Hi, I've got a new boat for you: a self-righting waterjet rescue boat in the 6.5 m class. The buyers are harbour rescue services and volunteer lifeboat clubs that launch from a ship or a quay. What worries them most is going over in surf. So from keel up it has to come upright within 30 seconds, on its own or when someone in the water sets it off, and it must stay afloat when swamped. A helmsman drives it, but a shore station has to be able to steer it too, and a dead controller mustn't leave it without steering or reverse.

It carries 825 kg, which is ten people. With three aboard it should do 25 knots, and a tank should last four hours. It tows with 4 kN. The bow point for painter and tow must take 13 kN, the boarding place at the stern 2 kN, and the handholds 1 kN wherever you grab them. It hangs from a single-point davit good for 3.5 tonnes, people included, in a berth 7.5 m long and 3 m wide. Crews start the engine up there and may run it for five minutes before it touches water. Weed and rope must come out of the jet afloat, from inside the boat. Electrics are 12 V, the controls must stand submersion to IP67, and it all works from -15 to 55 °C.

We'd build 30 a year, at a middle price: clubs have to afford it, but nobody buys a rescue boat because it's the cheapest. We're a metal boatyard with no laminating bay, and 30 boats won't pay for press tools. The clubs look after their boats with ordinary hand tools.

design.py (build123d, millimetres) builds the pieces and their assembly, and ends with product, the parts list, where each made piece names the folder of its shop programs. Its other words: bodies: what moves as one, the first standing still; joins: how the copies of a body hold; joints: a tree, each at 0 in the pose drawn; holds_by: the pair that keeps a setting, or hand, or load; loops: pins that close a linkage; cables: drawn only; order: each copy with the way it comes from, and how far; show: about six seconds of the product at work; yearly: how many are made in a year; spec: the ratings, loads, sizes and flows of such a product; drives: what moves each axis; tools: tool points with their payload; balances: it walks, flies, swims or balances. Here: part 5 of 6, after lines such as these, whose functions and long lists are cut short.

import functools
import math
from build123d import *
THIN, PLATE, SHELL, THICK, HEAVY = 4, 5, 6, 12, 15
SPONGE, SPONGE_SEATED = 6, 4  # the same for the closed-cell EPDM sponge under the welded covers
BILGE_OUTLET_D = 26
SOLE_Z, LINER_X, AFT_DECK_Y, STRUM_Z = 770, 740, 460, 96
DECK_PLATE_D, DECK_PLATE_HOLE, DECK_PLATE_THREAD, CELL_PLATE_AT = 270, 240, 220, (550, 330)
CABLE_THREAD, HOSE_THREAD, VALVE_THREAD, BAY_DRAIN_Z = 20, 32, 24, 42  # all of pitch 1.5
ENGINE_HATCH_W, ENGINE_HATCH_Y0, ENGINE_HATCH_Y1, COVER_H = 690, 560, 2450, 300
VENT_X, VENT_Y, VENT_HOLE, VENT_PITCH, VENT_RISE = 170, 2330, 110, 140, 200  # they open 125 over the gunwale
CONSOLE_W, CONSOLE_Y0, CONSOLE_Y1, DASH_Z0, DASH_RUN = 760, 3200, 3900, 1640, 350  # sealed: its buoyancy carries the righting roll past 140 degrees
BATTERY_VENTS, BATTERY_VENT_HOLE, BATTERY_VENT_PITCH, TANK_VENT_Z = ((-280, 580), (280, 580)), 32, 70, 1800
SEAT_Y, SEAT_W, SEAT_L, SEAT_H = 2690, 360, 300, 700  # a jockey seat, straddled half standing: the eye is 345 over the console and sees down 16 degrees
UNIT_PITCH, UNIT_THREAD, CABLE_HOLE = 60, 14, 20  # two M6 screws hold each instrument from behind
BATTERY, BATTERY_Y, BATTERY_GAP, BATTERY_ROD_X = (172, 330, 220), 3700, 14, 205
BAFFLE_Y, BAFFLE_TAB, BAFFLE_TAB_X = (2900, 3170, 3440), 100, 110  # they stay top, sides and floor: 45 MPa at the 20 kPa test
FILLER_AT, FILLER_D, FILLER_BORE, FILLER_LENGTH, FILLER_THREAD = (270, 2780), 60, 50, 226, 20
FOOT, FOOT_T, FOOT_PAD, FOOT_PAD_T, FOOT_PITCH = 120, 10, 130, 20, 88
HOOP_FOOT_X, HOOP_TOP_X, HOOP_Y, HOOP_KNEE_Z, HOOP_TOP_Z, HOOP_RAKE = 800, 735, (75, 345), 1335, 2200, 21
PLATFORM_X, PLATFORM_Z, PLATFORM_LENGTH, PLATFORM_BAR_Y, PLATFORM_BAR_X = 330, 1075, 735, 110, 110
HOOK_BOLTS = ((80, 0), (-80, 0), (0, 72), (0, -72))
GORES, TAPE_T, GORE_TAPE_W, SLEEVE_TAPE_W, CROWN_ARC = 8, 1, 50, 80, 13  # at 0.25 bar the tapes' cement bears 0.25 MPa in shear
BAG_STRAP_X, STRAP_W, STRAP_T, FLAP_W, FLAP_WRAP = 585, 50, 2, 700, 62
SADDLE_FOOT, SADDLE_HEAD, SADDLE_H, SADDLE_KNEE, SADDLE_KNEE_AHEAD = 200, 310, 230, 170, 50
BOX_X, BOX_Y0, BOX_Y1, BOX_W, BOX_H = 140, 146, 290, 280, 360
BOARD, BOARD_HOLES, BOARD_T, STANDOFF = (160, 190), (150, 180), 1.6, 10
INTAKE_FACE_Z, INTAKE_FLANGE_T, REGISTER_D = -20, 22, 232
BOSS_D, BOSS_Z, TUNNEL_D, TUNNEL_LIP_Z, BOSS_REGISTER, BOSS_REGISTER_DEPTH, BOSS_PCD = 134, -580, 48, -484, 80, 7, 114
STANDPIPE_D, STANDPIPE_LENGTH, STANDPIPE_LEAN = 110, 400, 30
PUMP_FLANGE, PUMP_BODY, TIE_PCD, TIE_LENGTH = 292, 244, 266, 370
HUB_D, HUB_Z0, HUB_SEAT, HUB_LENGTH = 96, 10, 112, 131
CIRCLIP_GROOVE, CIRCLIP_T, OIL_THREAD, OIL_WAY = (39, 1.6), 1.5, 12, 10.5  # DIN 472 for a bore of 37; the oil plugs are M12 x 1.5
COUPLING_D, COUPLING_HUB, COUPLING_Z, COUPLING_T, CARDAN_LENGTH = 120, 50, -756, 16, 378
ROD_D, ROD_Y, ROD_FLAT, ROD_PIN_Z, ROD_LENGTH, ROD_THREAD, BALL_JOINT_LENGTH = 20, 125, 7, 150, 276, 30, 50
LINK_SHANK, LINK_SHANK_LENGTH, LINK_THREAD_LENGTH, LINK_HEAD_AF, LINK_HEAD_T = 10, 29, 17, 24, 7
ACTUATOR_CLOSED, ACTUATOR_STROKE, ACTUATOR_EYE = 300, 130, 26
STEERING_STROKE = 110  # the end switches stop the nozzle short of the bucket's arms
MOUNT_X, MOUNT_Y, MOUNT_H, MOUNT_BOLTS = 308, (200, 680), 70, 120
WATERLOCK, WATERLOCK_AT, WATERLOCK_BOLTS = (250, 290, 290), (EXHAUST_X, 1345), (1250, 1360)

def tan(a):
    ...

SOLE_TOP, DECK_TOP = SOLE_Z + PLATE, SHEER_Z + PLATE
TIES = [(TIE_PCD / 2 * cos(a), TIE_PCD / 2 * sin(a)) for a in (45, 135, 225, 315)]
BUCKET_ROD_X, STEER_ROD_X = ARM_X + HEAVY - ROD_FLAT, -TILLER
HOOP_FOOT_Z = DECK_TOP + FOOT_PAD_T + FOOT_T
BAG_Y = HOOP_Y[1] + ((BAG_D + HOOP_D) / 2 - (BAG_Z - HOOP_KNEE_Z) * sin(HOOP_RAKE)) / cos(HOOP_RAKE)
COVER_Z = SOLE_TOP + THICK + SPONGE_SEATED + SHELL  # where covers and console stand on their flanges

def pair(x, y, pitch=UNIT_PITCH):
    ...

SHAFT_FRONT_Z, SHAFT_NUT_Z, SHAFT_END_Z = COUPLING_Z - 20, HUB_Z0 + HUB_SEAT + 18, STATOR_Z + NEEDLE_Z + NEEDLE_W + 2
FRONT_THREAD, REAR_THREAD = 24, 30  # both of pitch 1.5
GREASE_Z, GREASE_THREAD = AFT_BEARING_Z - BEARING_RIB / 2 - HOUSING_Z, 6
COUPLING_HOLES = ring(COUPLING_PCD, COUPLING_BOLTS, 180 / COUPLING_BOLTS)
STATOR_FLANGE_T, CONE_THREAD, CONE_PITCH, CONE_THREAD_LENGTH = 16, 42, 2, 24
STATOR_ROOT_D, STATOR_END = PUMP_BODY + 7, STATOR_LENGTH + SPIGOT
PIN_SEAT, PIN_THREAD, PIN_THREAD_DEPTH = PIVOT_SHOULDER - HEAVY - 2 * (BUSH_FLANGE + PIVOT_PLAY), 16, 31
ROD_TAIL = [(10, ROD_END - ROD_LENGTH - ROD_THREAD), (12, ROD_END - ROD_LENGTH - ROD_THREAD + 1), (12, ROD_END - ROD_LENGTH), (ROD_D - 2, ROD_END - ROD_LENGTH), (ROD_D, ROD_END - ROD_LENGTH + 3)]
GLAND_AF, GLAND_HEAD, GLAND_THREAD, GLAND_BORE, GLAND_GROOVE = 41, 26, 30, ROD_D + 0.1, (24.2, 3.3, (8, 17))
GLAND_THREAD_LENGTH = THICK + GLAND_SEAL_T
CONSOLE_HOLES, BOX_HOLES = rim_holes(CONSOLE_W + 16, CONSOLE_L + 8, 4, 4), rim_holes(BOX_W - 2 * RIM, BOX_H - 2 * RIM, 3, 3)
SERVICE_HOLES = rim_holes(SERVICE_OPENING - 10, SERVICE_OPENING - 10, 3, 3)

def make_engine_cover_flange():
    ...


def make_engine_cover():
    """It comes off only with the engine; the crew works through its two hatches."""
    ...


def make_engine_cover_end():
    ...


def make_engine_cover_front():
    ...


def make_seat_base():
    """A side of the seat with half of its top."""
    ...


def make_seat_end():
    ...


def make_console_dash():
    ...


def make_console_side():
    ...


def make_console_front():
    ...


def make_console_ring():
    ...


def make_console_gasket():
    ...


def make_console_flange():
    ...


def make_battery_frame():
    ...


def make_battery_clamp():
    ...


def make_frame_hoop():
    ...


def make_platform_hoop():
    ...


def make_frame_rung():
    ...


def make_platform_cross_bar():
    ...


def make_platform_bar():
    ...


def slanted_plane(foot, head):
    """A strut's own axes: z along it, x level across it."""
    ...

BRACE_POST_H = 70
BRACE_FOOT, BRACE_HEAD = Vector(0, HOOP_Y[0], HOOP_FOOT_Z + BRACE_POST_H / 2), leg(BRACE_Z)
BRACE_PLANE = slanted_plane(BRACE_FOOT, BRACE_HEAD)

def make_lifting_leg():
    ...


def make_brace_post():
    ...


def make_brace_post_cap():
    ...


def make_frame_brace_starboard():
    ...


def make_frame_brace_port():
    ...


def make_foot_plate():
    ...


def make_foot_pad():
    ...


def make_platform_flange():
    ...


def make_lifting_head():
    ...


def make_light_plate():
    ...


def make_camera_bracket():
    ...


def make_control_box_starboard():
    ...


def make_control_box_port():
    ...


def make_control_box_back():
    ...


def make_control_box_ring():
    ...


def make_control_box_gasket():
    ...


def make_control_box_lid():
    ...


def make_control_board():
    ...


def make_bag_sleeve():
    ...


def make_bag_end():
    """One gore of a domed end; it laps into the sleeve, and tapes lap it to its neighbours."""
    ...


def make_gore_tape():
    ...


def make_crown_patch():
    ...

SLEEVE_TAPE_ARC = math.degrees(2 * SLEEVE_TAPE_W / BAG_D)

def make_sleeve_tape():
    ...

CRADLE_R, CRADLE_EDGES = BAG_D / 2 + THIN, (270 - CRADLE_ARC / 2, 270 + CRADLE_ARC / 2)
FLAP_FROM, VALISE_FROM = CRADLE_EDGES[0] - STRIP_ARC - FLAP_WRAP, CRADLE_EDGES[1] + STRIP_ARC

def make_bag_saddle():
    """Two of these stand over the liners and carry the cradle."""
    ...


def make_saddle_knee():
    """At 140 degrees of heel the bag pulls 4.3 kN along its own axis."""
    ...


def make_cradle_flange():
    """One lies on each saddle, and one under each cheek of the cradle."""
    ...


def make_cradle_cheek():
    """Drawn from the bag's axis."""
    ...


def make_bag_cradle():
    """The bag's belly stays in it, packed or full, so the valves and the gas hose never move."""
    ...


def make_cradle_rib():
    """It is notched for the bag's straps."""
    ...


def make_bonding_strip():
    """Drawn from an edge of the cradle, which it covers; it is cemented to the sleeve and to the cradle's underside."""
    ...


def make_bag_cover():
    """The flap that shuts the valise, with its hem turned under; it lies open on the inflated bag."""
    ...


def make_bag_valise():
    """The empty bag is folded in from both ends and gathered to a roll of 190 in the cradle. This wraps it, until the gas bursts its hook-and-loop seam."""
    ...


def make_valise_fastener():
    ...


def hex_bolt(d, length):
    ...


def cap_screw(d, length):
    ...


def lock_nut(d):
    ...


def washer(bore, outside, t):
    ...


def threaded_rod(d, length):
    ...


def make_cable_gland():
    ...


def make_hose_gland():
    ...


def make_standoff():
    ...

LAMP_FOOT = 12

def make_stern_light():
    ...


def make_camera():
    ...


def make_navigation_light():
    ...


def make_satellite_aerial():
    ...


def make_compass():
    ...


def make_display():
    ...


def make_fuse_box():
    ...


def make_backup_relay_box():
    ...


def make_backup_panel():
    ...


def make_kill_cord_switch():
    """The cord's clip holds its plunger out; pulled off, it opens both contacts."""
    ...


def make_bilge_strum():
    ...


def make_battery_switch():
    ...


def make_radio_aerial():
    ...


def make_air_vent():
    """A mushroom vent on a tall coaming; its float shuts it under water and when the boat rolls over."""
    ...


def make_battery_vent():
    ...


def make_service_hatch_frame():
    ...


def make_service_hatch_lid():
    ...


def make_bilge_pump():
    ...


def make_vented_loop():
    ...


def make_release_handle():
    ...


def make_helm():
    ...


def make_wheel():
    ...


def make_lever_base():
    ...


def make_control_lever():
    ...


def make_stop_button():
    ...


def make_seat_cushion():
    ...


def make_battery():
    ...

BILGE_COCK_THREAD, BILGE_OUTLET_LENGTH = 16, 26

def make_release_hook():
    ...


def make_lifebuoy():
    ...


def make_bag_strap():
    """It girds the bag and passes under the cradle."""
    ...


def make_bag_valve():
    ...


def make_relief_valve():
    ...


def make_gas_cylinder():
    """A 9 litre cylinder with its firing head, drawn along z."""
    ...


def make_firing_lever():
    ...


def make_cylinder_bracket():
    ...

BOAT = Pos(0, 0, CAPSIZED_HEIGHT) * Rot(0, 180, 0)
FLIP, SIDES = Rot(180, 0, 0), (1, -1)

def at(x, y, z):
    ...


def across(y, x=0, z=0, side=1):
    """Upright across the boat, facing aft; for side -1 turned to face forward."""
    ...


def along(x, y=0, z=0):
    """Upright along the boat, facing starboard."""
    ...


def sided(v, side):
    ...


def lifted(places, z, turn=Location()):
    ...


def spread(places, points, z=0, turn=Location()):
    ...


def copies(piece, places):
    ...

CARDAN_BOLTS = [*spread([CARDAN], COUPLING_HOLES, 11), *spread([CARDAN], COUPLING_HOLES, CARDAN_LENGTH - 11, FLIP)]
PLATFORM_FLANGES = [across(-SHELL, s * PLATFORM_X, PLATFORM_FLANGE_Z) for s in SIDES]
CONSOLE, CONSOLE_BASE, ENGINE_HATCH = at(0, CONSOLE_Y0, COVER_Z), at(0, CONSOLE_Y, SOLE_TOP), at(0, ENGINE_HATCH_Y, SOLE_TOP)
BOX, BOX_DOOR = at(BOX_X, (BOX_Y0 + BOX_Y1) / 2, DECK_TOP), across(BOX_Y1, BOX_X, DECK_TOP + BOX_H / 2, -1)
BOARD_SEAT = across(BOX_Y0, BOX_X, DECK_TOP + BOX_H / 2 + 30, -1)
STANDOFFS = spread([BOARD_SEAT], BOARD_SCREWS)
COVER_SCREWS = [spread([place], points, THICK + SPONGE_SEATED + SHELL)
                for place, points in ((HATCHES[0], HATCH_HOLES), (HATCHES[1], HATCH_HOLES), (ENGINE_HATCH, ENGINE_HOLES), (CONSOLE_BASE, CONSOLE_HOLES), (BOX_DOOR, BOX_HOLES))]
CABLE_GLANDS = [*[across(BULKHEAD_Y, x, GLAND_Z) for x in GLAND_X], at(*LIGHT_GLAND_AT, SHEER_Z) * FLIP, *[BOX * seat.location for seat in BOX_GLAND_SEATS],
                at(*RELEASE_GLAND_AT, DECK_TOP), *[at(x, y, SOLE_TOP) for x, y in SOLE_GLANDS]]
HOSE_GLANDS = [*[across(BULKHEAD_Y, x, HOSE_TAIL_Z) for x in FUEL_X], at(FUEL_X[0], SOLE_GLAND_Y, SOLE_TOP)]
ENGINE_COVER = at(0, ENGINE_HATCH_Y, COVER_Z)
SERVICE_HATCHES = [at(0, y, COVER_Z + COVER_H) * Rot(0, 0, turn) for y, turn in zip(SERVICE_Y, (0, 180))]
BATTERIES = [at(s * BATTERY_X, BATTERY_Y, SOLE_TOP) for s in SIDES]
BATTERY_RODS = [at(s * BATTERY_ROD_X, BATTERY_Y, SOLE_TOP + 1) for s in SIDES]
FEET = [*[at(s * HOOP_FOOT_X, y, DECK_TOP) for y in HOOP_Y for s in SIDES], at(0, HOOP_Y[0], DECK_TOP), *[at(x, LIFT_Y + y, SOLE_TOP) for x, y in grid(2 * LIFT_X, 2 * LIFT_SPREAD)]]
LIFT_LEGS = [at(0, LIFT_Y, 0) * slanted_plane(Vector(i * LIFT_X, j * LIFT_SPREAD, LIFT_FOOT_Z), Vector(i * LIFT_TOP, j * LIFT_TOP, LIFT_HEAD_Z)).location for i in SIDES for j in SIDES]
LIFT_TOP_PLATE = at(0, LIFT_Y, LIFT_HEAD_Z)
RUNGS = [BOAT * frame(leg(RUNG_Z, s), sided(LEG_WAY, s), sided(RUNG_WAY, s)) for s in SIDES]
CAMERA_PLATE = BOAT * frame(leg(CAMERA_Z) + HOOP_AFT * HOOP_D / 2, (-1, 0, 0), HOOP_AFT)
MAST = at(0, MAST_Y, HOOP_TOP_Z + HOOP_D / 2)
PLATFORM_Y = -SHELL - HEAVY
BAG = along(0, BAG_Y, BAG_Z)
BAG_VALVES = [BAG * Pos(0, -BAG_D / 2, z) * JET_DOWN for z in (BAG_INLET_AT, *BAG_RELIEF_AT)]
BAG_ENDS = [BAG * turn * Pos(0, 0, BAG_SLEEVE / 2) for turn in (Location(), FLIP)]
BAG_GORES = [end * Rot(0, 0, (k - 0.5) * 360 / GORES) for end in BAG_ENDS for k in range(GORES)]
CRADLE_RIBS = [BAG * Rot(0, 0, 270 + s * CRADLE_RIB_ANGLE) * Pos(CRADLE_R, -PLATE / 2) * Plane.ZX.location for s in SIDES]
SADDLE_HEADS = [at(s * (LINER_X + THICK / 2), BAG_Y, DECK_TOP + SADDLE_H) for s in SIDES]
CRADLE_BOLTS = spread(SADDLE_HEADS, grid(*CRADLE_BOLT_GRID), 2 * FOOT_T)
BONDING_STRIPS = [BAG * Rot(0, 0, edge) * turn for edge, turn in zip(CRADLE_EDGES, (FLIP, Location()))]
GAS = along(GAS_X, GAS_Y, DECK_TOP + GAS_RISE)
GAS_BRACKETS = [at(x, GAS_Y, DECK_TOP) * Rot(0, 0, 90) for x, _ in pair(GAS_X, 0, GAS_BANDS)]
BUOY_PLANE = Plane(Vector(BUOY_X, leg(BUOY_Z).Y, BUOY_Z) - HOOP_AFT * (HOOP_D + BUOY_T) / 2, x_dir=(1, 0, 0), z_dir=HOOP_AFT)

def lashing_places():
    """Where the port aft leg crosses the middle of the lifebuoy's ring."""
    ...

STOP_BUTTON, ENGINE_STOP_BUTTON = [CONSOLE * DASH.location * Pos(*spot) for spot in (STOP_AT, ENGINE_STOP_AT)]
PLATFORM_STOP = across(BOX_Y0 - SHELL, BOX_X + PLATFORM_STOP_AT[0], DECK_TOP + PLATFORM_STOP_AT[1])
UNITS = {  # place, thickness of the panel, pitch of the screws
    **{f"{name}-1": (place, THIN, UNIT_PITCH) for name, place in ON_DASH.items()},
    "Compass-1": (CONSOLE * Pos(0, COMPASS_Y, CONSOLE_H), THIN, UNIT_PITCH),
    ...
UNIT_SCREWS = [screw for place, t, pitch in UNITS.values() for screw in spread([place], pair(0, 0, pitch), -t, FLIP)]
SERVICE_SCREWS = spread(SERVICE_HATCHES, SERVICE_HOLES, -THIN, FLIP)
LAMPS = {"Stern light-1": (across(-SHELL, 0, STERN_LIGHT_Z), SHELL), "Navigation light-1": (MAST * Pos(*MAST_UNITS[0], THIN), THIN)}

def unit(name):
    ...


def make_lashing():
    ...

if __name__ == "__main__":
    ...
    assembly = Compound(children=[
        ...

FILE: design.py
        ENGINE_HATCH * Pos(0, 0, THICK + SPONGE_SEATED) * make_engine_cover_flange(),  # Engine cover flange-1
        ENGINE_COVER * make_engine_cover(),  # Engine cover-1
        across(ENGINE_HATCH_Y0 + THIN, 0, COVER_Z) * make_engine_cover_end(),  # Engine cover end-1
        across(ENGINE_HATCH_Y1, 0, COVER_Z) * make_engine_cover_front(),  # Engine cover front-1
        *copies(make_service_hatch_frame(), SERVICE_HATCHES),  # Service hatch frame
        *copies(make_service_hatch_lid(), SERVICE_HATCHES),  # Service hatch lid
        *copies(make_air_vent(), [unit("Air vent-1"), unit("Air vent-2")]),  # Air vent
        *copies(hex_bolt(8, 20), [p for screws in COVER_SCREWS for p in screws]),  # Cover screw with thread lock
        *copies(make_seat_base(), [at(0, SEAT_Y, SOLE_TOP) * Rot(0, 0, turn) for turn in (0, 180)]),  # Seat base
        *copies(make_seat_end(), [across(y, 0, SOLE_TOP) for y in (SEAT_Y - SEAT_L / 2 + THIN, SEAT_Y + SEAT_L / 2)]),  # Seat end
        at(0, SEAT_Y, SOLE_TOP + SEAT_H) * make_seat_cushion(),  # Seat cushion-1
        CONSOLE_BASE * make_console_ring(),  # Console ring-1
        CONSOLE_BASE * Pos(0, 0, THICK) * make_console_gasket(),  # Console gasket-1
        CONSOLE_BASE * Pos(0, 0, THICK + SPONGE_SEATED) * make_console_flange(),  # Console flange-1
        CONSOLE * make_console_dash(),  # Console dash-1
        *copies(make_console_side(), [along(x, CONSOLE_Y0, COVER_Z) for x in (CONSOLE_W / 2 - THIN, -CONSOLE_W / 2)]),  # Console side
        across(CONSOLE_Y1, 0, COVER_Z) * make_console_front(),  # Console front-1
        unit("Helm-1") * make_helm(),  # Helm-1
        unit("Helm-1") * make_wheel(),  # Helm wheel-1
        unit("Lever base-1") * make_lever_base(),  # Lever base-1
        unit("Lever base-1") * make_control_lever(),  # Control lever-1
        unit("Display-1") * make_display(),  # Display-1
        unit("Compass-1") * make_compass(),  # Compass-1
        unit("Battery switch-1") * make_battery_switch(),  # Battery switch-1
        unit("Fuse box-1") * make_fuse_box(),  # Fuse box-1
        *copies(make_stop_button(), [STOP_BUTTON, PLATFORM_STOP]),  # Emergency stop button
        *copies(washer(22, 29, 6), [STOP_BUTTON * Pos(0, 0, -THIN) * FLIP, PLATFORM_STOP * Pos(0, 0, -SHELL) * FLIP]),  # Stop button nut
        ENGINE_STOP_BUTTON * make_stop_button(),  # Engine stop button-1
        ENGINE_STOP_BUTTON * Pos(0, 0, -THIN) * FLIP * washer(22, 29, 6),  # Engine stop nut-1
        at(0, BATTERY_Y, SOLE_TOP) * make_battery_frame(),  # Battery frame-1
        *copies(make_battery(), BATTERIES),  # Battery
        *copies(make_battery_vent(), [unit("Battery vent-1"), unit("Battery vent-2")]),  # Battery vent
        at(0, BATTERY_Y, SOLE_TOP + BATTERY[2]) * make_battery_clamp(),  # Battery clamp-1
        *copies(threaded_rod(8, 250), lifted(BATTERY_RODS, 250)),  # Battery rod with thread lock
        *copies(lock_nut(8), lifted(BATTERY_RODS, BATTERY[2] + THICK - 1)),  # Lock nut M8
        unit("Bilge pump-1") * make_bilge_pump(),  # Bilge pump-1
        unit("Bilge strum-1") * make_bilge_strum(),  # Bilge strum-1
        unit("Backup relay box-1") * make_backup_relay_box(),  # Backup relay box-1
        unit("Backup panel-1") * make_backup_panel(),  # Backup panel-1
        unit("Kill cord switch-1") * make_kill_cord_switch(),  # Kill cord switch-1
        unit("Vented loop-1") * make_vented_loop(),  # Vented loop-1
        unit("Stern light-1") * make_stern_light(),  # Stern light-1
        BOX * make_control_box_starboard(),  # Control box starboard-1
        BOX * make_control_box_port(),  # Control box port-1
        across(BOX_Y0, BOX_X, DECK_TOP) * make_control_box_back(),  # Control box back-1
        BOX_DOOR * make_control_box_ring(),  # Control box ring-1
        BOX_DOOR * Pos(0, 0, THICK) * make_control_box_gasket(),  # Control box gasket-1
        BOX_DOOR * Pos(0, 0, THICK + SPONGE_SEATED) * make_control_box_lid(),  # Control box lid-1
        *copies(make_standoff(), STANDOFFS),  # Standoff with thread lock
        BOARD_SEAT * Pos(0, 0, STANDOFF) * make_control_board(),  # Control board-1
        *copies(cap_screw(4, 8), lifted(STANDOFFS, STANDOFF + BOARD_T)),  # Board screw with thread lock
        *copies(make_cable_gland(), CABLE_GLANDS),  # Cable gland
        *copies(make_hose_gland(), HOSE_GLANDS),  # Hose gland
        unit("Radio aerial-1") * make_radio_aerial(),  # Radio aerial-1
        *copies(make_foot_pad(), FEET),  # Foot pad
        *copies(make_foot_plate(), lifted(FEET, FOOT_PAD_T)),  # Foot plate
        *copies(make_lifting_leg(), LIFT_LEGS),  # Lifting leg
        LIFT_TOP_PLATE * make_lifting_head(),  # Lifting head-1
        LIFT_TOP_PLATE * Pos(0, 0, FOOT_T) * make_release_hook(),  # Release hook-1
        *copies(hex_bolt(12, 30), spread([LIFT_TOP_PLATE], HOOK_BOLTS, 0, FLIP)),  # Hook bolt with thread lock
        *copies(make_frame_hoop(), [at(0, y, HOOP_FOOT_Z) for y in HOOP_Y]),  # Frame hoop
        *copies(make_frame_rung(), RUNGS),  # Frame rung
        at(0, HOOP_Y[0], HOOP_FOOT_Z) * make_brace_post(),  # Brace post-1
        at(0, HOOP_Y[0], HOOP_FOOT_Z + BRACE_POST_H) * make_brace_post_cap(),  # Brace post cap-1
        BOAT * BRACE_PLANE.location * make_frame_brace_starboard(),  # Frame brace starboard-1
        BOAT * slanted_plane(BRACE_FOOT, sided(BRACE_HEAD, -1)).location * make_frame_brace_port(),  # Frame brace port-1
        MAST * make_light_plate(),  # Light plate-1
        CAMERA_PLATE * make_camera_bracket(),  # Camera bracket-1
        unit("Camera-1") * make_camera(),  # Camera-1
        unit("Navigation light-1") * make_navigation_light(),  # Navigation light-1
        unit("Satellite aerial-1") * make_satellite_aerial(),  # Satellite aerial-1
        *copies(cap_screw(6, 16), UNIT_SCREWS + SERVICE_SCREWS),  # Unit screw with nylon patch
        *copies(cap_screw(6, 25), spread([place for place, _ in LAMPS.values()], pair(0, 0), LAMP_FOOT)),  # Lamp screw
        *copies(lock_nut(6), [seat for place, t in LAMPS.values() for seat in spread([place], pair(0, 0), -t, FLIP)]),  # Lock nut M6
        *copies(make_platform_flange(), PLATFORM_FLANGES),  # Platform flange
        at(0, PLATFORM_Y, PLATFORM_Z) * make_platform_hoop(),  # Platform hoop-1

        along(-PLATFORM_X, PLATFORM_Y - PLATFORM_BAR_Y, PLATFORM_Z) * make_platform_cross_bar(),  # Platform cross bar-1
        *copies(make_platform_bar(), [across(PLATFORM_Y - PLATFORM_BAR_Y, s * PLATFORM_BAR_X, PLATFORM_Z) for s in SIDES]),  # Platform bar
        *copies(make_cylinder_bracket(), GAS_BRACKETS),  # Cylinder bracket
        GAS * make_gas_cylinder(),  # Gas cylinder-1
        GAS * make_firing_lever(),  # Firing lever-1
        unit("Release handle-1") * make_release_handle(),  # Release handle-1
        *copies(make_bag_saddle(), [along(x, BAG_Y, DECK_TOP) for x in (LINER_X, -LINER_X - THICK)]),  # Bag saddle
        *copies(make_cradle_flange(), SADDLE_HEADS + lifted(SADDLE_HEADS, FOOT_T)),  # Cradle flange
        *copies(make_cradle_cheek(), [BAG * Pos(0, 0, x) for x in (LINER_X, -LINER_X - THICK)]),  # Cradle cheek
        *copies(make_saddle_knee(), [across(BAG_Y + SADDLE_KNEE_AHEAD + s * SHELL / 2, s * (LINER_X + THICK), DECK_TOP, s) for s in SIDES]),  # Saddle knee
        BAG * Rot(0, 0, CRADLE_EDGES[0]) * make_bag_cradle(),  # Bag cradle-1
        *copies(make_cradle_rib(), CRADLE_RIBS),  # Cradle rib
        *copies(make_bonding_strip(), BONDING_STRIPS),  # Bonding strip
        BAG * make_bag_sleeve(),  # Bag sleeve-1
        BAG * Rot(0, 0, -SLEEVE_TAPE_ARC / 2) * make_sleeve_tape(),  # Sleeve tape-1
        *copies(make_bag_end(), BAG_GORES),  # Bag end
        *copies(make_gore_tape(), lifted(BAG_GORES, 0, Rot(0, 0, 180))),  # Gore tape
        *copies(make_crown_patch(), BAG_ENDS),  # Crown patch
        BAG * Rot(0, 0, FLAP_FROM) * make_bag_cover(),  # Bag cover-1
        BAG * Rot(0, 0, VALISE_FROM) * make_bag_valise(),  # Bag valise-1
        *copies(make_valise_fastener(), [BAG * Rot(0, 0, a) for a in (VALISE_FROM, FLAP_FROM)]),  # Valise fastener
        BAG_VALVES[0] * make_bag_valve(),  # Bag valve-1
        *copies(make_relief_valve(), BAG_VALVES[1:]),  # Relief valve
        *copies(make_bag_strap(), [BAG * Pos(0, 0, s * BAG_STRAP_X) for s in SIDES]),  # Bag strap
        BOAT * BUOY_PLANE.location * make_lifebuoy(),  # Lifebuoy-1
        *copies(make_lashing(), lashing_places()),  # Lashing
    ])


# ---------------------------------------------------------------- Product
ORANGE, BLACK, BARE, STEEL = "#ec5424 paint", "#1c2026 paint", "aluminium", "polished stainless steel"
MARINE, BAR, CAST, STAINLESS = "aluminium 5052-H32", "aluminium 6061-T6", "aluminium A356", "stainless steel 316"


def made(material, finish, *names, **more):
    return {name: {"folder": name.lower().replace(" ", "_"), "material": material, "finish": finish, **more} for name in names}


def bought(name, material, finish, grams, *threads, **more):
    return {"bought": name, "material": material, "finish": finish, "grams": grams, **({"threads": list(threads)} if threads else {}), **more}


def fastener(name):
    return {"bought": name, "material": STAINLESS, "finish": "stainless steel"}


def thread(male, d, pitch, z0, z1, x=0, y=0):
    return {"male": male, "d": d, "pitch": pitch, "from": [x, y, z0], "to": [x, y, z1]}


def instrument(name, material, finish, grams, pitch=UNIT_PITCH):
    return bought(name, material, finish, grams, *[thread(False, 6, 1, 0, UNIT_THREAD, x) for x, _ in pair(0, 0, pitch)])


def point(place, *offset):
    return [round(v, 3) for v in (place * Pos(*offset or (0, 0, 0))).position]


def direction(place, x=0, y=0, z=1):
    return [round(v, 6) for v in ((place * Pos(x, y, z)).position - place.position).normalized()]


def named(piece, first, last=None):
    """Copies 1 to first, or first to last."""
    return [f"{piece}-{k}" for k in (range(first, last + 1) if last else range(1, first + 1))]


def put(names, way, travel, place=BOAT):
    return {"put": [names] if isinstance(names, str) else names, "from": direction(place, *way), "travel": travel}


def led(name, *moves):
    """A copy that comes by several straight moves, given from its place outward."""
    return {"put": [name] if isinstance(name, str) else name, "path": [[-x, y, -z] for x, y, z in moves]}


def driven(piece, places, travel, first=1, against=False):
    """Steps for copies that go in along their own axes."""
    ways = {}
    for k, place in enumerate(places):
        ways.setdefault(tuple(direction(place, 0, 0, -1 if against else 1)), []).append(f"{piece}-{first + k}")
    return [{"put": names, "from": list(way), "travel": travel} for way, names in ways.items()]


def group(name, *steps):
    return {"group": name, "steps": list(steps)}


def unit_screws(name):
    k = 2 * list(UNITS).index(name)
    return named("Unit screw with nylon patch", k + 1, k + 2)


def mounted(name, travel=60, moving=None):
    """An instrument and its two screws."""
    return [put([name, *([moving] if moving else [])], (0, 0, 1), travel, unit(name)), put(unit_screws(name), (0, 0, -1), 30, unit(name))]


def lamp_bolted(name):
    k = 2 * list(LAMPS).index(name)
    return [put(name, (0, 0, 1), 60, unit(name)), put(named("Lamp screw", k + 1, k + 2), (0, 0, 1), 120, unit(name)), put(named("Lock nut M6", k + 1, k + 2), (0, 0, -1), 30, unit(name))]


def bed_bolts(first, last, ahead):
    """Bolts through the engine beds; their nuts come down between the beds."""
    return [put(named("Bolt M10x35", first, last), ABOVE, 50),
            *[led(named("Lock nut M10", first, last)[k::2], (0, 0, -30), (-s * 90, ahead, 0), (0, 0, 1000)) for k, s in enumerate(SIDES)]]


def cradle_bolts(side):
    """The outer four come down past the cradle's ends, the inner four from under its ribs."""
    steps = []
    for outer, way in ((True, [(side * 32, 0, 0)]), (False, [(-side * 50, 0, 0), (0, 0, -110), (0, 600, 0)])):
        row = [k for k, p in enumerate(CRADLE_BOLTS) if side * aboard(p).X > 0 and (side * aboard(p).X > LINER_X) == outer]
        steps += [led([f"{piece}-{first + k}" for k in row], (0, 0, lift), *way, (0, 0, 1200)) for piece, first, lift in (("Bolt M10x35", 13, 38), ("Lock nut M10", 17, -20))]
    return steps


def cardan_bolts(first, places, way):
    return [led([f"{BOLT25}-{first + k}" for k, p in enumerate(places) if s * aboard(p).X > 0], (0, way * 30, 0), (s * 90, 0, 0), (0, 0, 1000)) for s in SIDES]


def foot_bolts(first, last):
    """Those of the frames and the waterlock, counted on from the intermediate shaft's."""
    return named(BOLT25, len(CARDAN_BOLTS) + first, len(CARDAN_BOLTS) + last)


def cover_screws(k):
    return driven("Cover screw with thread lock", COVER_SCREWS[k], 30, 1 + sum(map(len, COVER_SCREWS[:k])))


def console_screws():
    """They come down beside the console, clear of wheel and door."""
    first = 1 + sum(map(len, COVER_SCREWS[:3]))
    return [led([f"Cover screw with thread lock-{first + k}" for k, (x, _) in enumerate(CONSOLE_HOLES) if s * x > 0], (0, 0, 30), (s * 310, 0, 0), (0, 0, 1300)) for s in SIDES]


def joined(kind, *rows):
    """Each row joins its first copy to all that follow."""
    return [[row[0], other, kind] for row in rows for other in row[1:]]


def matched(kind, first, second):
    return [[a, b, kind] for a, b in zip(first, second, strict=True)]


def cable(d, finish, *corners):
    """A run through corners in boat sizes, bent to 3.5 diameters."""
    corners = [Vector(c) for c in corners]
    ways = [(b - a).normalized() for a, b in zip(corners, corners[1:])]
    through = [(corners[0], ways[0])]
    for corner, before, after in zip(corners[1:], ways, ways[1:]):
        run = 3.5 * d * tan(before.get_angle(after) / 2)
        through += [(corner - before * run, before), (corner + after * run, after)]
    through.append((corners[-1], ways[-1]))
    return {"d": d, "finish": finish, "through": [["hull", point(BOAT, *p), direction(BOAT, *w)] for p, w in through]}


def aboard(place, *offset):
    return (BOAT.inverse() * place * Pos(*offset or (0, 0, 0))).position


ABOVE, BELOW, AHEAD, ASTERN, STARBOARD, PORT = (0, 0, 1), (0, 0, -1), (0, 1, 0), (0, -1, 0), (1, 0, 0), (-1, 0, 0)
SHELL_SIDES = (("Bottom plate starboard-1", "Side plate starboard-1"), ("Bottom plate port-1", "Side plate port-1"))
BAFFLES = named("Tank baffle", len(BAFFLE_Y))
COLLAR_CORES = {skin: skin.replace("collar", "collar foam") for skin in (*named("Side collar", 2), "Bow collar starboard-1", "Bow collar port-1")}
BOLT25, BOLT30, PIVOT_PIN, LINK_SCREW = "Bolt M10x25 with thread lock", "Bolt M10x30 with thread lock", "Pivot pin with thread lock", "Link pin"
ENGINE = ("marine diesel engine, 4 cylinders, turbocharged, 106 kW at 4000 rpm, 300 N m, anticlockwise on the flywheel, with high-rise exhaust elbow, oil filter and sea water pump on top, "
          "speed encoder, shutdown and backup throttle inputs, 12 V starter and 90 A alternator")
ACTUATOR, STEERING_ACTUATOR = (f"electric linear actuator 12 V 28 A, ball screw with holding brake and hand crank socket, 5000 N, 40 mm/s, stroke {stroke}, with ball eye, potentiometer and end switches, IP69"
                               for stroke in (ACTUATOR_STROKE, STEERING_STROKE))
FACE_SEAL, DECK_PLATE = "mechanical face seal 40, EN 12756, silicon carbide faces, bellows and seat cup of FKM", "weld-in deck plate 220 with screw lid and O-ring"
DECK_HATCH, COLLAR_FOAM = "watertight deck hatch 460 x 460 with two dogs and torque hinges", "two-part closed-cell polyurethane pouring foam, 35 kg/m3"
ROLLER_BEARING, HELM = "taper roller bearing 31307, 35 x 80 x 22.75", "electronic helm with wheel, friction brake and angle encoder, CAN, 12 V 1 W, IP67"
NEEDLE_BEARING = "needle roller bearing NA4904, 20 x 37 x 17, with separable inner ring"
LEVER, STOP = "single lever control with friction brake and angle encoder, CAN, 12 V 1 W, IP67", "emergency stop button 22 mm, 40 mm head, twist release, 2 NC, 10 A, sealed to IP67 and IP69"
ENGINE_STOP = "engine stop button 22 mm, black 40 mm head, latching, twist release, 1 NC, sealed to IP67"
GAS_SET = "CO2 cylinder 9 l, charged with 4 kg, with solenoid and pull-cable firing head 12 V 2 A and position potentiometer"

pieces = {
    **made(MARINE, ORANGE, "Bottom plate starboard", "Bottom plate port", "Side plate starboard", "Side plate port", "Transom", "Pocket wall", "Pocket roof", "Keel pad", "Keel ramp", "Pad cheek",
           "Girder", "Wing frame", "Floor", "Engine bulkhead", "Collision bulkhead", "Bow frame", "Stem bar", "Sole", "Liner", "Side deck", "Aft deck", "Foredeck", "Foot pad",
           "Hatch ring", "Hatch lid", "Engine hatch ring", "Engine cover flange", "Engine cover", "Engine cover end", "Seat base", "Console ring", "Console flange", "Console dash", "Console side",
           "Console front", "Battery frame", "Tank base", "Tank shell", "Tank end", "Tank baffle", "Control box starboard", "Control box port", "Control box back", "Control box ring", "Control box lid",
           "Quarter guard", "Transom pad", "Deck pad", "Grab rail pad", "Tank ring", "Engine cover front", "Filler collar", "Seat end", "Bag saddle", "Saddle knee", "Bag cradle", "Cradle rib",
           "Cradle cheek", "Cradle flange", "Bow lug"),
    **made(BAR, ORANGE, "Stringer", "Engine bed starboard", "Engine bed port", "Tank bearer", "Cable trunk"),
    **made(BAR, ORANGE, "Outlet", inside=BLACK),
    **made("aluminium 6063-T6", ORANGE, "Chine rail", "Outer spray rail", "Inner spray rail"),
    **made(BAR, BARE, "Collar ledge", "Transom strake", "Filler neck"),
    **made("aluminium 6061-T4", BARE, "Grab rail"),
    **made(MARINE, BARE, "Battery clamp", "Tank lid", "Bucket actuator bracket", "Steering actuator bracket"),
    **made(MARINE, BLACK, "Recess wall", "Recess floor", "Recess back", "Standpipe flange", "Jet transom plate", "Cavitation plate", "Cavitation knee", "Tiller", "Nozzle ear", "Bucket arm"),
    **made(CAST, BLACK, "Intake", "Stator", "Tailpipe", "Steering nozzle", "Reverse bucket"),
    **made(BAR, BLACK, "Seal housing", "Bearing housing", "Impeller housing"),
    **made(BAR, BLACK, "Standpipe", threads=[thread(True, STANDPIPE_D, 2, STANDPIPE_LENGTH, STANDPIPE_LENGTH - FILLER_THREAD)]),
    **made(STAINLESS, "stainless steel", "Intake grate", "Impeller", "Wear ring", "Thrust ring", "Bearing spacer", "Coupling flange", "Bucket link", "Steering link"),
    **made(STAINLESS, "stainless steel", "Impeller shaft", threads=[thread(True, FRONT_THREAD, 1.5, SHAFT_FRONT_Z, COUPLING_Z + 2), thread(True, REAR_THREAD, 1.5, SHAFT_NUT_Z, HUB_Z0 + HUB_SEAT - 2)]),
    **made(STAINLESS, "stainless steel", "Push rod", threads=[thread(True, 12, 1.75, ROD_TAIL[0][1], ROD_TAIL[2][1] - 4)]),
    **made(STAINLESS, "stainless steel", LINK_SCREW, threads=[thread(True, LINK_SHANK, 1.5, -LINK_SHANK_LENGTH, LINK_THREAD_LENGTH - LINK_SHANK_LENGTH)]),
    **made(STAINLESS, STEEL, "Recess trim", "Foot plate", "Lifting leg", "Lifting head", "Frame hoop", "Frame rung", "Brace post", "Brace post cap", "Frame brace starboard", "Frame brace port", "Light plate",
           "Camera bracket", "Platform flange", "Platform hoop", "Platform cross bar", "Platform bar"),
    **made(BAR, BLACK, "Tail cone", threads=[thread(True, CONE_THREAD, CONE_PITCH, -18, -4)]),
    **made("acetal (POM)", "black plastic", "Rod gland", threads=[thread(True, GLAND_THREAD, 1.5, -GLAND_THREAD_LENGTH, -3)]),
    **made("PVC", "#1d2226 plastic", "Side collar", "Bow collar starboard", "Bow collar port"),
    **made("rubber EPDM", "black rubber", "Intake gasket", "Jet plate gasket", "Inspection gasket"),
    **made("rubber NBR", "black rubber", "Tank gasket"),
    **made("foam", "black foam", "Hatch gasket", "Engine hatch gasket", "Console gasket", "Control box gasket"),
    **made("fabric", "#f23a2c fabric", "Bag sleeve", "Bag end", "Bag cover", "Bag valise"),
    **made("foam", "#e6d9a3 foam", "Buoyancy foam"),
    **made("FR4", "green", "Control board"),
    "Trim screw with thread lock": fastener("ISO4762 M6x10"), "Unit screw with nylon patch": fastener("ISO4762 M6x16"), "Board screw with thread lock": fastener("ISO4762 M4x8"),
    "Jet screw with thread lock": fastener("ISO4762 M8x25"), "Anode screw with thread lock": fastener("ISO4762 M10x25"), "Intake screw with thread lock": fastener("ISO10642 M10x30"),
    "Cover screw with thread lock": fastener("ISO4017 M8x20"), BOLT25: fastener("ISO4017 M10x25"), BOLT30: fastener("ISO4017 M10x30"), "Bolt M10x35": fastener("ISO4017 M10x35"),
    "Hook bolt with thread lock": fastener("ISO4017 M12x30"), "Actuator bolt": fastener("ISO4017 M12x55"), "Tie rod with thread lock": fastener(f"ROD M12x{TIE_LENGTH}"), "Battery rod with thread lock": fastener("ROD M8x250"),
    **{f"Lock nut M{d}": fastener(f"ISO7040 M{d}") for d in (6, 8, 10, 12, 16)},
    "Platform bolt with thread lock": fastener("ISO4017 M10x40"), "Lamp screw": fastener("ISO4762 M6x25"), "Wear ring screw with thread lock": fastener("ISO4762 M6x12"),
    "Housing screw with thread lock": fastener("ISO4762 M8x70"), "Tank screw with thread lock": fastener("ISO4762 M8x25"), "Housing seal": {"bought": f"ORING {BOSS_REGISTER}x3"},
    "Jet plate washer": bought("large washer 10.5 x 30 x 2.5, ISO 7093, stainless A4", STAINLESS, "stainless steel", 12),
    "Bearing shim": bought("shim ring 35 x 45, DIN 988, from a set of 0.1 to 1", "spring steel", "ground steel", 2.5),
    "Rod jam nut": fastener("ISO4035 M12"), "Coupling nut with thread lock": fastener("ISO4035 M24x1.5"), "Coupling washer": fastener("ISO7089 M24"), "Mount washer": fastener("ISO7089 M16"),
    "Impeller nut with thread lock": bought("hexagon thin nut M30 x 1.5, stainless A4", STAINLESS, "stainless steel", 135, thread(False, REAR_THREAD, 1.5, 0, 15)),
    "Transom seal": {"bought": "ORING 285x4"}, "Rod seal": {"bought": "ORING 19.5x2.5"}, "Flange seal": {"bought": f"ORING {REGISTER_D}x3"}, "Tie rod seal": {"bought": "ORING 12x2.5"},
    "Gland seal": bought("bonded seal M30, 30.7 x 39 x 2, stainless and nitrile", STAINLESS, "stainless steel", 6),
    "Grease nipple": bought("grease nipple M6, DIN 71412 A, straight, stainless A4", STAINLESS, "stainless steel", 3, thread(True, GREASE_THREAD, 1, 0, -5.5)),
    PIVOT_PIN: bought("shoulder screw 20 x 25, M16, ISO 7379, stainless A4", STAINLESS, "stainless steel", 167, thread(True, PIN_THREAD, 2, 0, -22)),
    "Rod ball joint with thread lock": bought("in-line ball joint M12, 12 kN, stainless", STAINLESS, "stainless steel", 190, thread(False, 12, 1.75, 0, -22), thread(True, 12, 1.75, -BALL_JOINT_LENGTH, -BALL_JOINT_LENGTH - 20)),
    "Pivot bush": bought("flanged plain bush 20 x 23 x 16.5, flange 30, plastic", "acetal (POM)", "dark grey plastic", 3),
    "Link bush": bought("flanged plain bush 18 x 20 x 11, flange 26, plastic", "acetal (POM)", "dark grey plastic", 1.2),
    "Pivot thrust washer": bought("thrust washer 20 x 30 x 1.5, plastic", "acetal (POM)", "dark grey plastic", 0.8),
    "Link thrust washer": bought("thrust washer 18 x 26 x 1, plastic", "acetal (POM)", "dark grey plastic", 0.4),
    "Bearing outer ring": bought(ROLLER_BEARING, "bearing steel 100Cr6", "ground steel", 106), "Bearing inner ring": bought(ROLLER_BEARING, "bearing steel 100Cr6", "ground steel", 214),
    "Shaft seal": bought("rotary shaft seal 40 x 62 x 7, type AS, FKM, stainless spring", "rubber FKM", "black rubber", 25),
    "Grease seal": bought("rotary shaft seal 50 x 80 x 8, type A, FKM", "rubber FKM", "black rubber", 42),
    "Face seal": bought(FACE_SEAL, STAINLESS, "stainless steel", 150), "Face seal seat": bought(FACE_SEAL, "rubber FKM", "black rubber", 35),
    "Key": bought("parallel key DIN6885 A 10 x 8 x 56, stainless A4", STAINLESS, "stainless steel", 34),
    "Tail bearing outer ring": bought(NEEDLE_BEARING, "bearing steel 100Cr6", "ground steel", 52), "Tail bearing inner ring": bought(NEEDLE_BEARING, "bearing steel 100Cr6", "ground steel", 23),
    "Tail bearing circlip": bought("circlip for a bore of 37, DIN 472", "spring steel", "blackened steel", 4, flexible=True),
    "Hub seal": bought("rotary shaft seal 25 x 40 x 7 for pressure, 5 bar, FKM, stainless spring", "rubber FKM", "black rubber", 10),
    "Oil plug": bought("hexagon screw plug M12 x 1.5 taper, DIN 909, stainless A4", STAINLESS, "stainless steel", 20, thread(True, OIL_THREAD, 1.5, 0, -10)),
    "Oil hose tail": bought("hose tail 8, M12 x 1.5 taper, stainless A4", STAINLESS, "stainless steel", 22, thread(True, OIL_THREAD, 1.5, 0, -10)),
    "Seal oil tank": instrument("clear oil header tank 0.4 l with rollover vent cap and hose tail 8", "PA6", "white plastic", 160),
    "Intermediate shaft": bought("constant velocity drive shaft with flanges 120 and pilots 75, 378 long, 600 N m", "alloy steel 42CrMo4", "black paint", 8000),
    "Engine": bought(ENGINE, "cast iron", "#b9bec4 paint", 278000),
    "Engine flywheel": bought(ENGINE, "cast iron", "dark grey paint", 22000, *[thread(False, 10, 1.5, 0, 18, x, y) for x, y in COUPLING_HOLES]),
    "Engine mount": bought("captive marine engine mount, 100 kg, stud M16 with height nut", "mild steel S235", "black paint", 1100, thread(True, 16, 2, MOUNT_H + 5, MOUNT_H + 45)),
    "Actuator": bought(ACTUATOR, "aluminium A380", "black paint", 5400),
    "Actuator rod": bought(ACTUATOR, STAINLESS, "chrome", 600, thread(False, 12, 1.75, 0, -24)),
    "Steering actuator": bought(STEERING_ACTUATOR, "aluminium A380", "black paint", 5400),
    "Steering actuator rod": bought(STEERING_ACTUATOR, STAINLESS, "chrome", 600, thread(False, 12, 1.75, 0, -24)),
    "Anode": bought("zinc disc anode 60", "zinc", "zinc", 360),
    "Seacock": bought("through-hull seacock, ball valve M24 x 1.5 with two hose tails 22", STAINLESS, "stainless steel", 460, thread(True, VALVE_THREAD, 1.5, 0, -THICK)),
    "Cooling offtake": bought("hose tail 22, M24 x 1.5", BAR, "black paint", 35, thread(True, VALVE_THREAD, 1.5, 0, -THICK)),
    "Strainer": instrument("sea water strainer 150 l/min, 8 bar, with hose tails 22", STAINLESS, "stainless steel", 1900),
    "Bay drain valve": bought("non-return drain valve M24 x 1.5", "PA6-GF30", "black plastic", 45, thread(True, VALVE_THREAD, 1.5, 0, -THICK)),
    "Bilge seacock": bought("seacock, ball valve M26 x 1.5 with hose tail 22", STAINLESS, "stainless steel", 400, thread(False, BILGE_OUTLET_D, 1.5, 0, BILGE_COCK_THREAD)),
    "Vented loop": instrument("vented loop for hose 22", "PA6-GF30", "black plastic", 190),
    "Exhaust valve": bought("wet exhaust shut-off valve 90 with band clamp and long spindle", CAST, "black paint", 1500),
    "Waterlock": bought("wet exhaust waterlock 18 l for self-righting boats, with inlet dip tube and gooseneck, for hose 90", "PP-GF30", "grey plastic", 5500,
                        *[thread(False, 10, 1.5, 0, 18, MOUNT_X - WATERLOCK_AT[0], y - WATERLOCK_AT[1]) for y in WATERLOCK_BOLTS]),
    "Bilge outlet": bought("skin fitting M26 x 1.5", STAINLESS, "stainless steel", 140, thread(True, BILGE_OUTLET_D, 1.5, 0, -BILGE_OUTLET_LENGTH)),
    "Non-return flap": bought("non-return flap for an outlet of 82", "rubber EPDM", "black rubber", 55),
    "Test plug": bought("hexagon screw plug M12 x 1.5 with seal, stainless A4", STAINLESS, "stainless steel", 20, thread(True, 12, 1.5, 0, -10)),
    "Eye bolt with thread lock": bought("eye bolt DIN580 M16, 700 kg, stainless A4", STAINLESS, "stainless steel", 290, thread(True, 16, 2, 0, -27)),
    "Towing post with thread lock": bought("cross bollard 150, stud M16", CAST, "black paint", 1800, thread(True, 16, 2, 0, -27)),
    "Filler cap": bought("watertight fuel cap M60 x 2 with seal", "PA6-GF30", "black plastic", 95, thread(False, FILLER_D, 2, 0, -16)),
    "Inspection cap": bought("watertight screw cap M110 x 2 with seal and grip, 3 bar", "PA6-GF30", "black plastic", 270, thread(False, STANDPIPE_D, 2, 0, -16)),
    "Fuel pickup": bought("fuel pick-up with shut-off cock and hose tail 10, M20 x 1.5", BAR, "aluminium", 90, thread(True, 20, 1.5, 0, -THICK)),
    "Vent elbow": bought("tank vent elbow with rollover valve and hose tail 10, M20 x 1.5", BAR, "aluminium", 50, thread(True, 20, 1.5, 0, -THICK)),
    "Fuel sender": bought("fuel level sender M20 x 1.5, CAN, 12 V 0.5 W, IP68", BAR, "aluminium", 140, thread(True, 20, 1.5, 0, -THICK)),
    "Tank vent": instrument("self-closing tank vent with flame screen, for hose 10", CAST, "black paint", 300),
    "Fuel filter": instrument("diesel filter and water separator 110 l/h, with hose tails 10", "aluminium A380", "white paint", 1100),
    "Deck plate ring": bought(DECK_PLATE, MARINE, ORANGE, 550, thread(False, DECK_PLATE_THREAD, 4, 6, -14)), "Deck plate lid": bought(DECK_PLATE, "ASA", "black plastic", 600, thread(True, DECK_PLATE_THREAD, 4, 6, -12)),
    "Service hatch frame": bought(DECK_HATCH, BAR, "aluminium", 2000, *[thread(False, 6, 1, 0, UNIT_THREAD, x, y) for x, y in SERVICE_HOLES]), "Service hatch lid": bought(DECK_HATCH, BAR, ORANGE, 4200),
    "Battery vent": instrument("self-closing battery space vent 32 with flame screen", "ASA", "black plastic", 180, BATTERY_VENT_PITCH),
    "Side collar foam": bought(COLLAR_FOAM, "foam", "#e6d9a3 foam", 12800), **{f"Bow collar foam {side}": bought(COLLAR_FOAM, "foam", "#e6d9a3 foam", 7700) for side in ("starboard", "port")},
    "Air vent": instrument("self-closing mushroom vent 110 with coaming 220", CAST, "black paint", 2800, VENT_PITCH),
    "Seat cushion": bought("jockey seat cushion", "foam", "black fabric", 900),
    "Helm": instrument(HELM, "aluminium A380", "black paint", 1400), "Helm wheel": bought(HELM, STAINLESS, "black plastic", 1300),
    "Lever base": instrument(LEVER, "aluminium A380", "black paint", 900), "Control lever": bought(LEVER, STAINLESS, "chrome", 400),
    "Display": instrument("engine and chart display 7 inch, CAN, 12 V 8 W, IP67", "PC", "black plastic", 750),
    "Compass": instrument("sealed magnetic steering compass with 12 V lamp, IP67", "ASA", "black plastic", 450),
    "Battery switch": instrument("battery selector switch 1-2-both-off, 12 V 300 A, sealed and ignition protected, IP68", "PA6-GF30", "red plastic", 280),
    "Fuse box": instrument("fuse and terminal box 12 V, 8 ways, 100 A, ignition protected, IP67", "PC", "grey plastic", 600),
    "Emergency stop button": bought(STOP, "PA6", "red plastic", 56, thread(True, 22, 1.5, -0.5, -13)), "Stop button nut": bought(STOP, "PA6", "grey plastic", 4, thread(False, 22, 1.5, 0, 6)),
    "Engine stop button": bought(ENGINE_STOP, "PA6", "black plastic", 50, thread(True, 22, 1.5, -0.5, -13)), "Engine stop nut": bought(ENGINE_STOP, "PA6", "grey plastic", 4, thread(False, 22, 1.5, 0, 6)),
    "Cap switch": bought("sealed plunger switch on a pipe clamp 110, closed while pressed, 12 V 3 A, IP68", "PA6-GF30", "black plastic", 90),
    "Battery": bought("sealed lead-acid AGM battery 12 V 100 Ah", "PP", "dark grey plastic", 31000),
    "Bilge pump": instrument("self-priming diaphragm bilge pump 12 V 4 A, 20 l/min, that senses water by itself, with hose tails 22", "PP-GF30", "blue plastic", 1600),
    "Bilge strum": instrument("bilge suction foot with hose tail 22", "PP", "black plastic", 120),
    "Kill cord switch": instrument("kill cord switch with clip and lanyard, 2 poles, 12 V 10 A, IP67", "PA6", "red plastic", 90),
    "Backup panel": instrument("backup control panel 12 V 5 A: key switch normal-backup-start, gated jog stick and throttle potentiometer, IP67", "ASA", "black plastic", 450),
    "Backup relay box": instrument("sealed relay box, 8 change-over relays 12 V 40 A, IP67", "PA6-GF30", "black plastic", 750),
    "Stern light": bought("LED stern light 12 V 2 W, IP68", "PC", "#d9c9c0 plastic", 220),
    "Navigation light": bought("LED tricolour navigation light 12 V 3 W, IP68", "PC", "white plastic", 240),
    "Satellite aerial": instrument("satellite positioning receiver, CAN, 12 V 1 W, IP68", "ASA", "white plastic", 330),
    "Radio aerial": instrument("remote control receiver with whip aerial, CAN, 12 V 3 W, IP68", "ASA", "#d8d0cc plastic", 400),
    "Camera": instrument("dome camera with video link 12 V 6 W, IP68", "aluminium A380", "#8c9694 paint", 900),
    "Standoff with thread lock": bought("male-female hexagon standoff M4 x 10 + 6, stainless", STAINLESS, "stainless steel", 3, thread(True, 4, 0.7, 0, -6), thread(False, 4, 0.7, STANDOFF, STANDOFF - 8)),
    "Cable gland": bought("cable gland M20 x 1.5, cable 6 to 13 mm, IP68", "PA6", "black plastic", 10, thread(True, CABLE_THREAD, 1.5, 0, -7)),
    "Hose gland": bought("cable gland M32 x 1.5, cable 15 to 21 mm, IP68", "PA6", "black plastic", 24, thread(True, HOSE_THREAD, 1.5, 0, -7)),
    "Cable transit": bought("round multi-cable transit seal 74, split, expanding, watertight to 2.5 bar", "rubber EPDM", "black rubber", 350),
    "Release hook": bought("off-load release hook, 32 kN", STAINLESS, "stainless steel", 13000, *[thread(False, 12, 1.75, 0, 20, x, y) for x, y in HOOK_BOLTS]),
    "Cylinder bracket": instrument("cylinder bracket with band clip 168", STAINLESS, "stainless steel", 700),
    "Gas cylinder": bought(GAS_SET, "alloy steel 42CrMo4", "#d8301f paint", 17500), "Firing lever": bought(GAS_SET, STAINLESS, "stainless steel", 110),
    "Release handle": instrument("watertight pull handle with sheathed cable", STAINLESS, "stainless steel", 380),
    "Bag valve": bought("CO2 inlet valve with metering jet for 0.2 kg/s, diffuser and bonding foot", "PVC", "grey plastic", 50),
    "Relief valve": bought("pressure relief valve 32, opening at 0.2 bar, with bonding foot", "PVC", "grey plastic", 75),
    "Gore tape": bought("coated fabric seam tape 50", "fabric", "#f23a2c fabric", 28), "Sleeve tape": bought("coated fabric seam tape 80", "fabric", "#f23a2c fabric", 115),
    "Crown patch": bought("coated fabric cone patch 180", "fabric", "#f23a2c fabric", 26), "Valise fastener": bought("hook-and-loop tape 50", "fabric", "#f23a2c fabric", 15),
    "Bag strap": bought("polyester webbing strap 50", "fabric", "#f23a2c fabric", 200), "Bonding strip": bought("coated fabric bonding tape 90", "fabric", "#f23a2c fabric", 100),
    "Lifebuoy": bought("lifebuoy 750, SOLAS", "HDPE", "#f0442a plastic", 4300),
    "Lashing": bought("webbing lashing 12", "fabric", "#c9c2bb fabric", 12),
}
pieces["Stator"]["threads"] = [thread(False, CONE_THREAD, CONE_PITCH, STATOR_END, STATOR_END - CONE_THREAD_LENGTH)]
pieces["Intake"]["threads"] = [thread(False, 12, 1.75, INTAKE_FACE_Z, INTAKE_FACE_Z - INTAKE_FLANGE_T, x, y) for x, y in TIES]
pieces["Battery frame"]["threads"] = [thread(False, 8, 1.25, 0, THICK, x) for x, _ in pair(0, 0, 2 * BATTERY_ROD_X)]
pieces["Jet transom plate"]["threads"] = [thread(False, GLAND_THREAD, 1.5, 0, THICK, x, ROD_Y) for x in (BUCKET_ROD_X, STEER_ROD_X)]

# All welds in aluminium are MIG, and those in stainless steel TIG. The tail cone is locked with retaining compound.
# The collars lie in a 5 mm bed of elastic polyurethane, which follows their heat expansion; its thickness is left out
# The bag's panels, valves and straps are bonded with two-part polyurethane cement, flap and valise only along the edges next to the cradle.
# The wear ring is pressed into an anodised bore, wet with epoxy primer.
# Fittings and screws that pass a wet wall get sealant, which has no join of its own
joins = [
    *joined("weld", *[row for k, (bottom, side) in enumerate(SHELL_SIDES) for frames in [named("Wing frame", 6 * k + 1, 6 * k + 6)] for row in (
        (f"Girder-{k + 1}", "Engine bulkhead-1", *named("Floor", 3), ("Engine bed starboard-1", "Engine bed port-1")[k], f"Tank bearer-{k + 1}", *frames, "Collision bulkhead-1", "Pocket roof-1", "Pocket wall-1", "Transom-1"),
        (bottom, f"Girder-{k + 1}", *frames, f"Stringer-{k + 1}", f"Pad cheek-{k + 1}", "Keel pad-1", "Keel ramp-1", "Collision bulkhead-1", "Bow frame-1", "Stem bar-1", "Transom-1",
         f"Chine rail-{k + 1}", f"Outer spray rail-{k + 1}", f"Inner spray rail-{k + 1}"),
        (side, bottom, *frames, "Collision bulkhead-1", "Stem bar-1", "Transom-1", f"Collar ledge-{k + 1}", f"Quarter guard-{k + 1}", f"Side deck-{k + 1}", "Aft deck-1", "Foredeck-1"),
        (bottom, "Engine bulkhead-1", "Pocket wall-1", *named("Floor", 3)), (f"Stringer-{k + 1}", *frames),
        (f"Liner-{k + 1}", "Sole-1", "Transom-1", "Collision bulkhead-1", "Aft deck-1", f"Side deck-{k + 1}", *frames),
        (f"Side deck-{k + 1}", "Aft deck-1", "Foredeck-1", f"Bag saddle-{k + 1}"), *[(pad, f"Side deck-{k + 1}", f"Grab rail-{k + 1}") for pad in named("Grab rail pad", 2 * k + 1, 2 * k + 2)],
        (f"Saddle knee-{k + 1}", f"Bag saddle-{k + 1}", f"Side deck-{k + 1}"), (f"Cradle flange-{k + 1}", f"Bag saddle-{k + 1}", f"Saddle knee-{k + 1}"),
        (f"Cradle cheek-{k + 1}", "Bag cradle-1", *named("Cradle rib", 2), f"Cradle flange-{k + 3}"), ("Bag cradle-1", f"Cradle rib-{k + 1}"),
        (f"Pad cheek-{k + 1}", "Keel pad-1", "Pocket wall-1"), ("Sole-1", f"Girder-{k + 1}", *frames, f"Seat end-{k + 1}"), (f"Seat base-{k + 1}", "Sole-1", *named("Seat end", 2)),
        (f"Transom pad-{k + 1}", "Transom-1"), (f"Deck pad-{k + 1}", "Aft deck-1", f"Liner-{k + 1}"), ("Sole-1", f"Deck plate ring-{k + 1}"), ("Tank base-1", f"Tank end-{k + 1}"),
        (f"Cavitation knee-{k + 1}", "Cavitation plate-1", "Jet transom plate-1"), (f"Console side-{k + 1}", "Console flange-1", "Console front-1"))]),
    *joined("weld", ("Pocket roof-1", "Pocket wall-1", "Transom-1"), ("Engine bulkhead-1", "Keel ramp-1", "Sole-1"), ("Foredeck-1", "Collision bulkhead-1"), ("Bow lug-1", "Bow frame-1", "Stem bar-1", "Foredeck-1"), ("Recess wall-1", "Recess floor-1"),
            ("Filler collar-1", "Sole-1", "Filler neck-1"), ("Aft deck-1", "Cable trunk-1"), ("Console flange-1", "Console front-1")),
    *joined("weld", ("Bottom plate starboard-1", "Bottom plate port-1"), ("Keel pad-1", "Pocket wall-1", "Keel ramp-1"),
            ("Stem bar-1", "Collision bulkhead-1", "Foredeck-1"), ("Transom-1", "Transom strake-1", "Recess wall-1", "Recess floor-1", "Outlet-2", "Sole-1", "Aft deck-1"),
            ("Recess back-1", "Recess wall-1", "Recess floor-1", "Outlet-1"),
            ("Sole-1", "Collision bulkhead-1", "Cable trunk-1", "Engine hatch ring-1", "Console ring-1", "Battery frame-1", *named("Foot pad", 6, 9)), named("Seat base", 2),
            ("Aft deck-1", *named("Foot pad", 5), "Control box back-1", "Control box ring-1"), ("Control box starboard-1", "Control box port-1"),
            *[(f"Control box {side}-1", "Aft deck-1", "Control box back-1", "Control box ring-1") for side in ("starboard", "port")], ("Foredeck-1", "Hatch ring-1"),
            ("Tank base-1", *BAFFLES, "Tank shell-1", *named("Tank bearer", 2)), ("Tank shell-1", *BAFFLES, *named("Tank end", 2), "Filler neck-1", "Tank ring-1"),
            ("Engine cover-1", "Engine cover flange-1"), *[(end, "Engine cover-1", "Engine cover flange-1") for end in ("Engine cover end-1", "Engine cover front-1")],
            ("Console dash-1", "Console flange-1", *named("Console side", 2), "Console front-1"), ("Console front-1", "Hatch ring-2"),
            ("Jet transom plate-1", "Cavitation plate-1"), ("Standpipe flange-1", "Standpipe-1"), ("Lifting head-1", *named("Lifting leg", 4)),
            ("Frame hoop-1", *named("Foot plate", 2), *named("Frame rung", 2), "Frame brace starboard-1", "Frame brace port-1", "Light plate-1", "Camera bracket-1"),
            ("Frame hoop-2", *named("Foot plate", 3, 4), *named("Frame rung", 2), "Light plate-1"), ("Brace post-1", "Foot plate-5", "Brace post cap-1", "Frame brace starboard-1", "Frame brace port-1"),
            ("Platform hoop-1", *named("Platform flange", 2), "Platform cross bar-1", *named("Platform bar", 2)), ("Platform cross bar-1", *named("Platform bar", 2))),
    *matched("weld", named("Lifting leg", 4), named("Foot plate", 6, 9)),
    *joined("glue", ("Side plate starboard-1", "Side collar-1", "Bow collar starboard-1"), ("Side plate port-1", "Side collar-2", "Bow collar port-1"), ("Seat cushion-1", *named("Seat base", 2)), ("Stator-1", "Tail cone-1"),
            ("Bag sleeve-1", "Sleeve tape-1", *named("Bag end", 2 * GORES), "Bag cover-1", "Bag valise-1", "Bag valve-1", *named("Relief valve", 2), *named("Bag strap", 2)),
            *[(strip, "Bag sleeve-1", "Bag cradle-1") for strip in named("Bonding strip", 2)],
            *[(f"Gore tape-{first + k}", f"Bag end-{first + k}", f"Bag end-{first + (k - 1) % GORES}") for first in (1, GORES + 1) for k in range(GORES)],
            ("Crown patch-1", *named("Bag end", GORES)), ("Crown patch-2", *named("Bag end", GORES + 1, 2 * GORES)), *COLLAR_CORES.items(),
            ("Girder-1", *named("Buoyancy foam", 5)), ("Girder-2", *named("Buoyancy foam", 6, 10))),
    *matched("sew", named("Valise fastener", 2), ["Bag valise-1", "Bag cover-1"]),
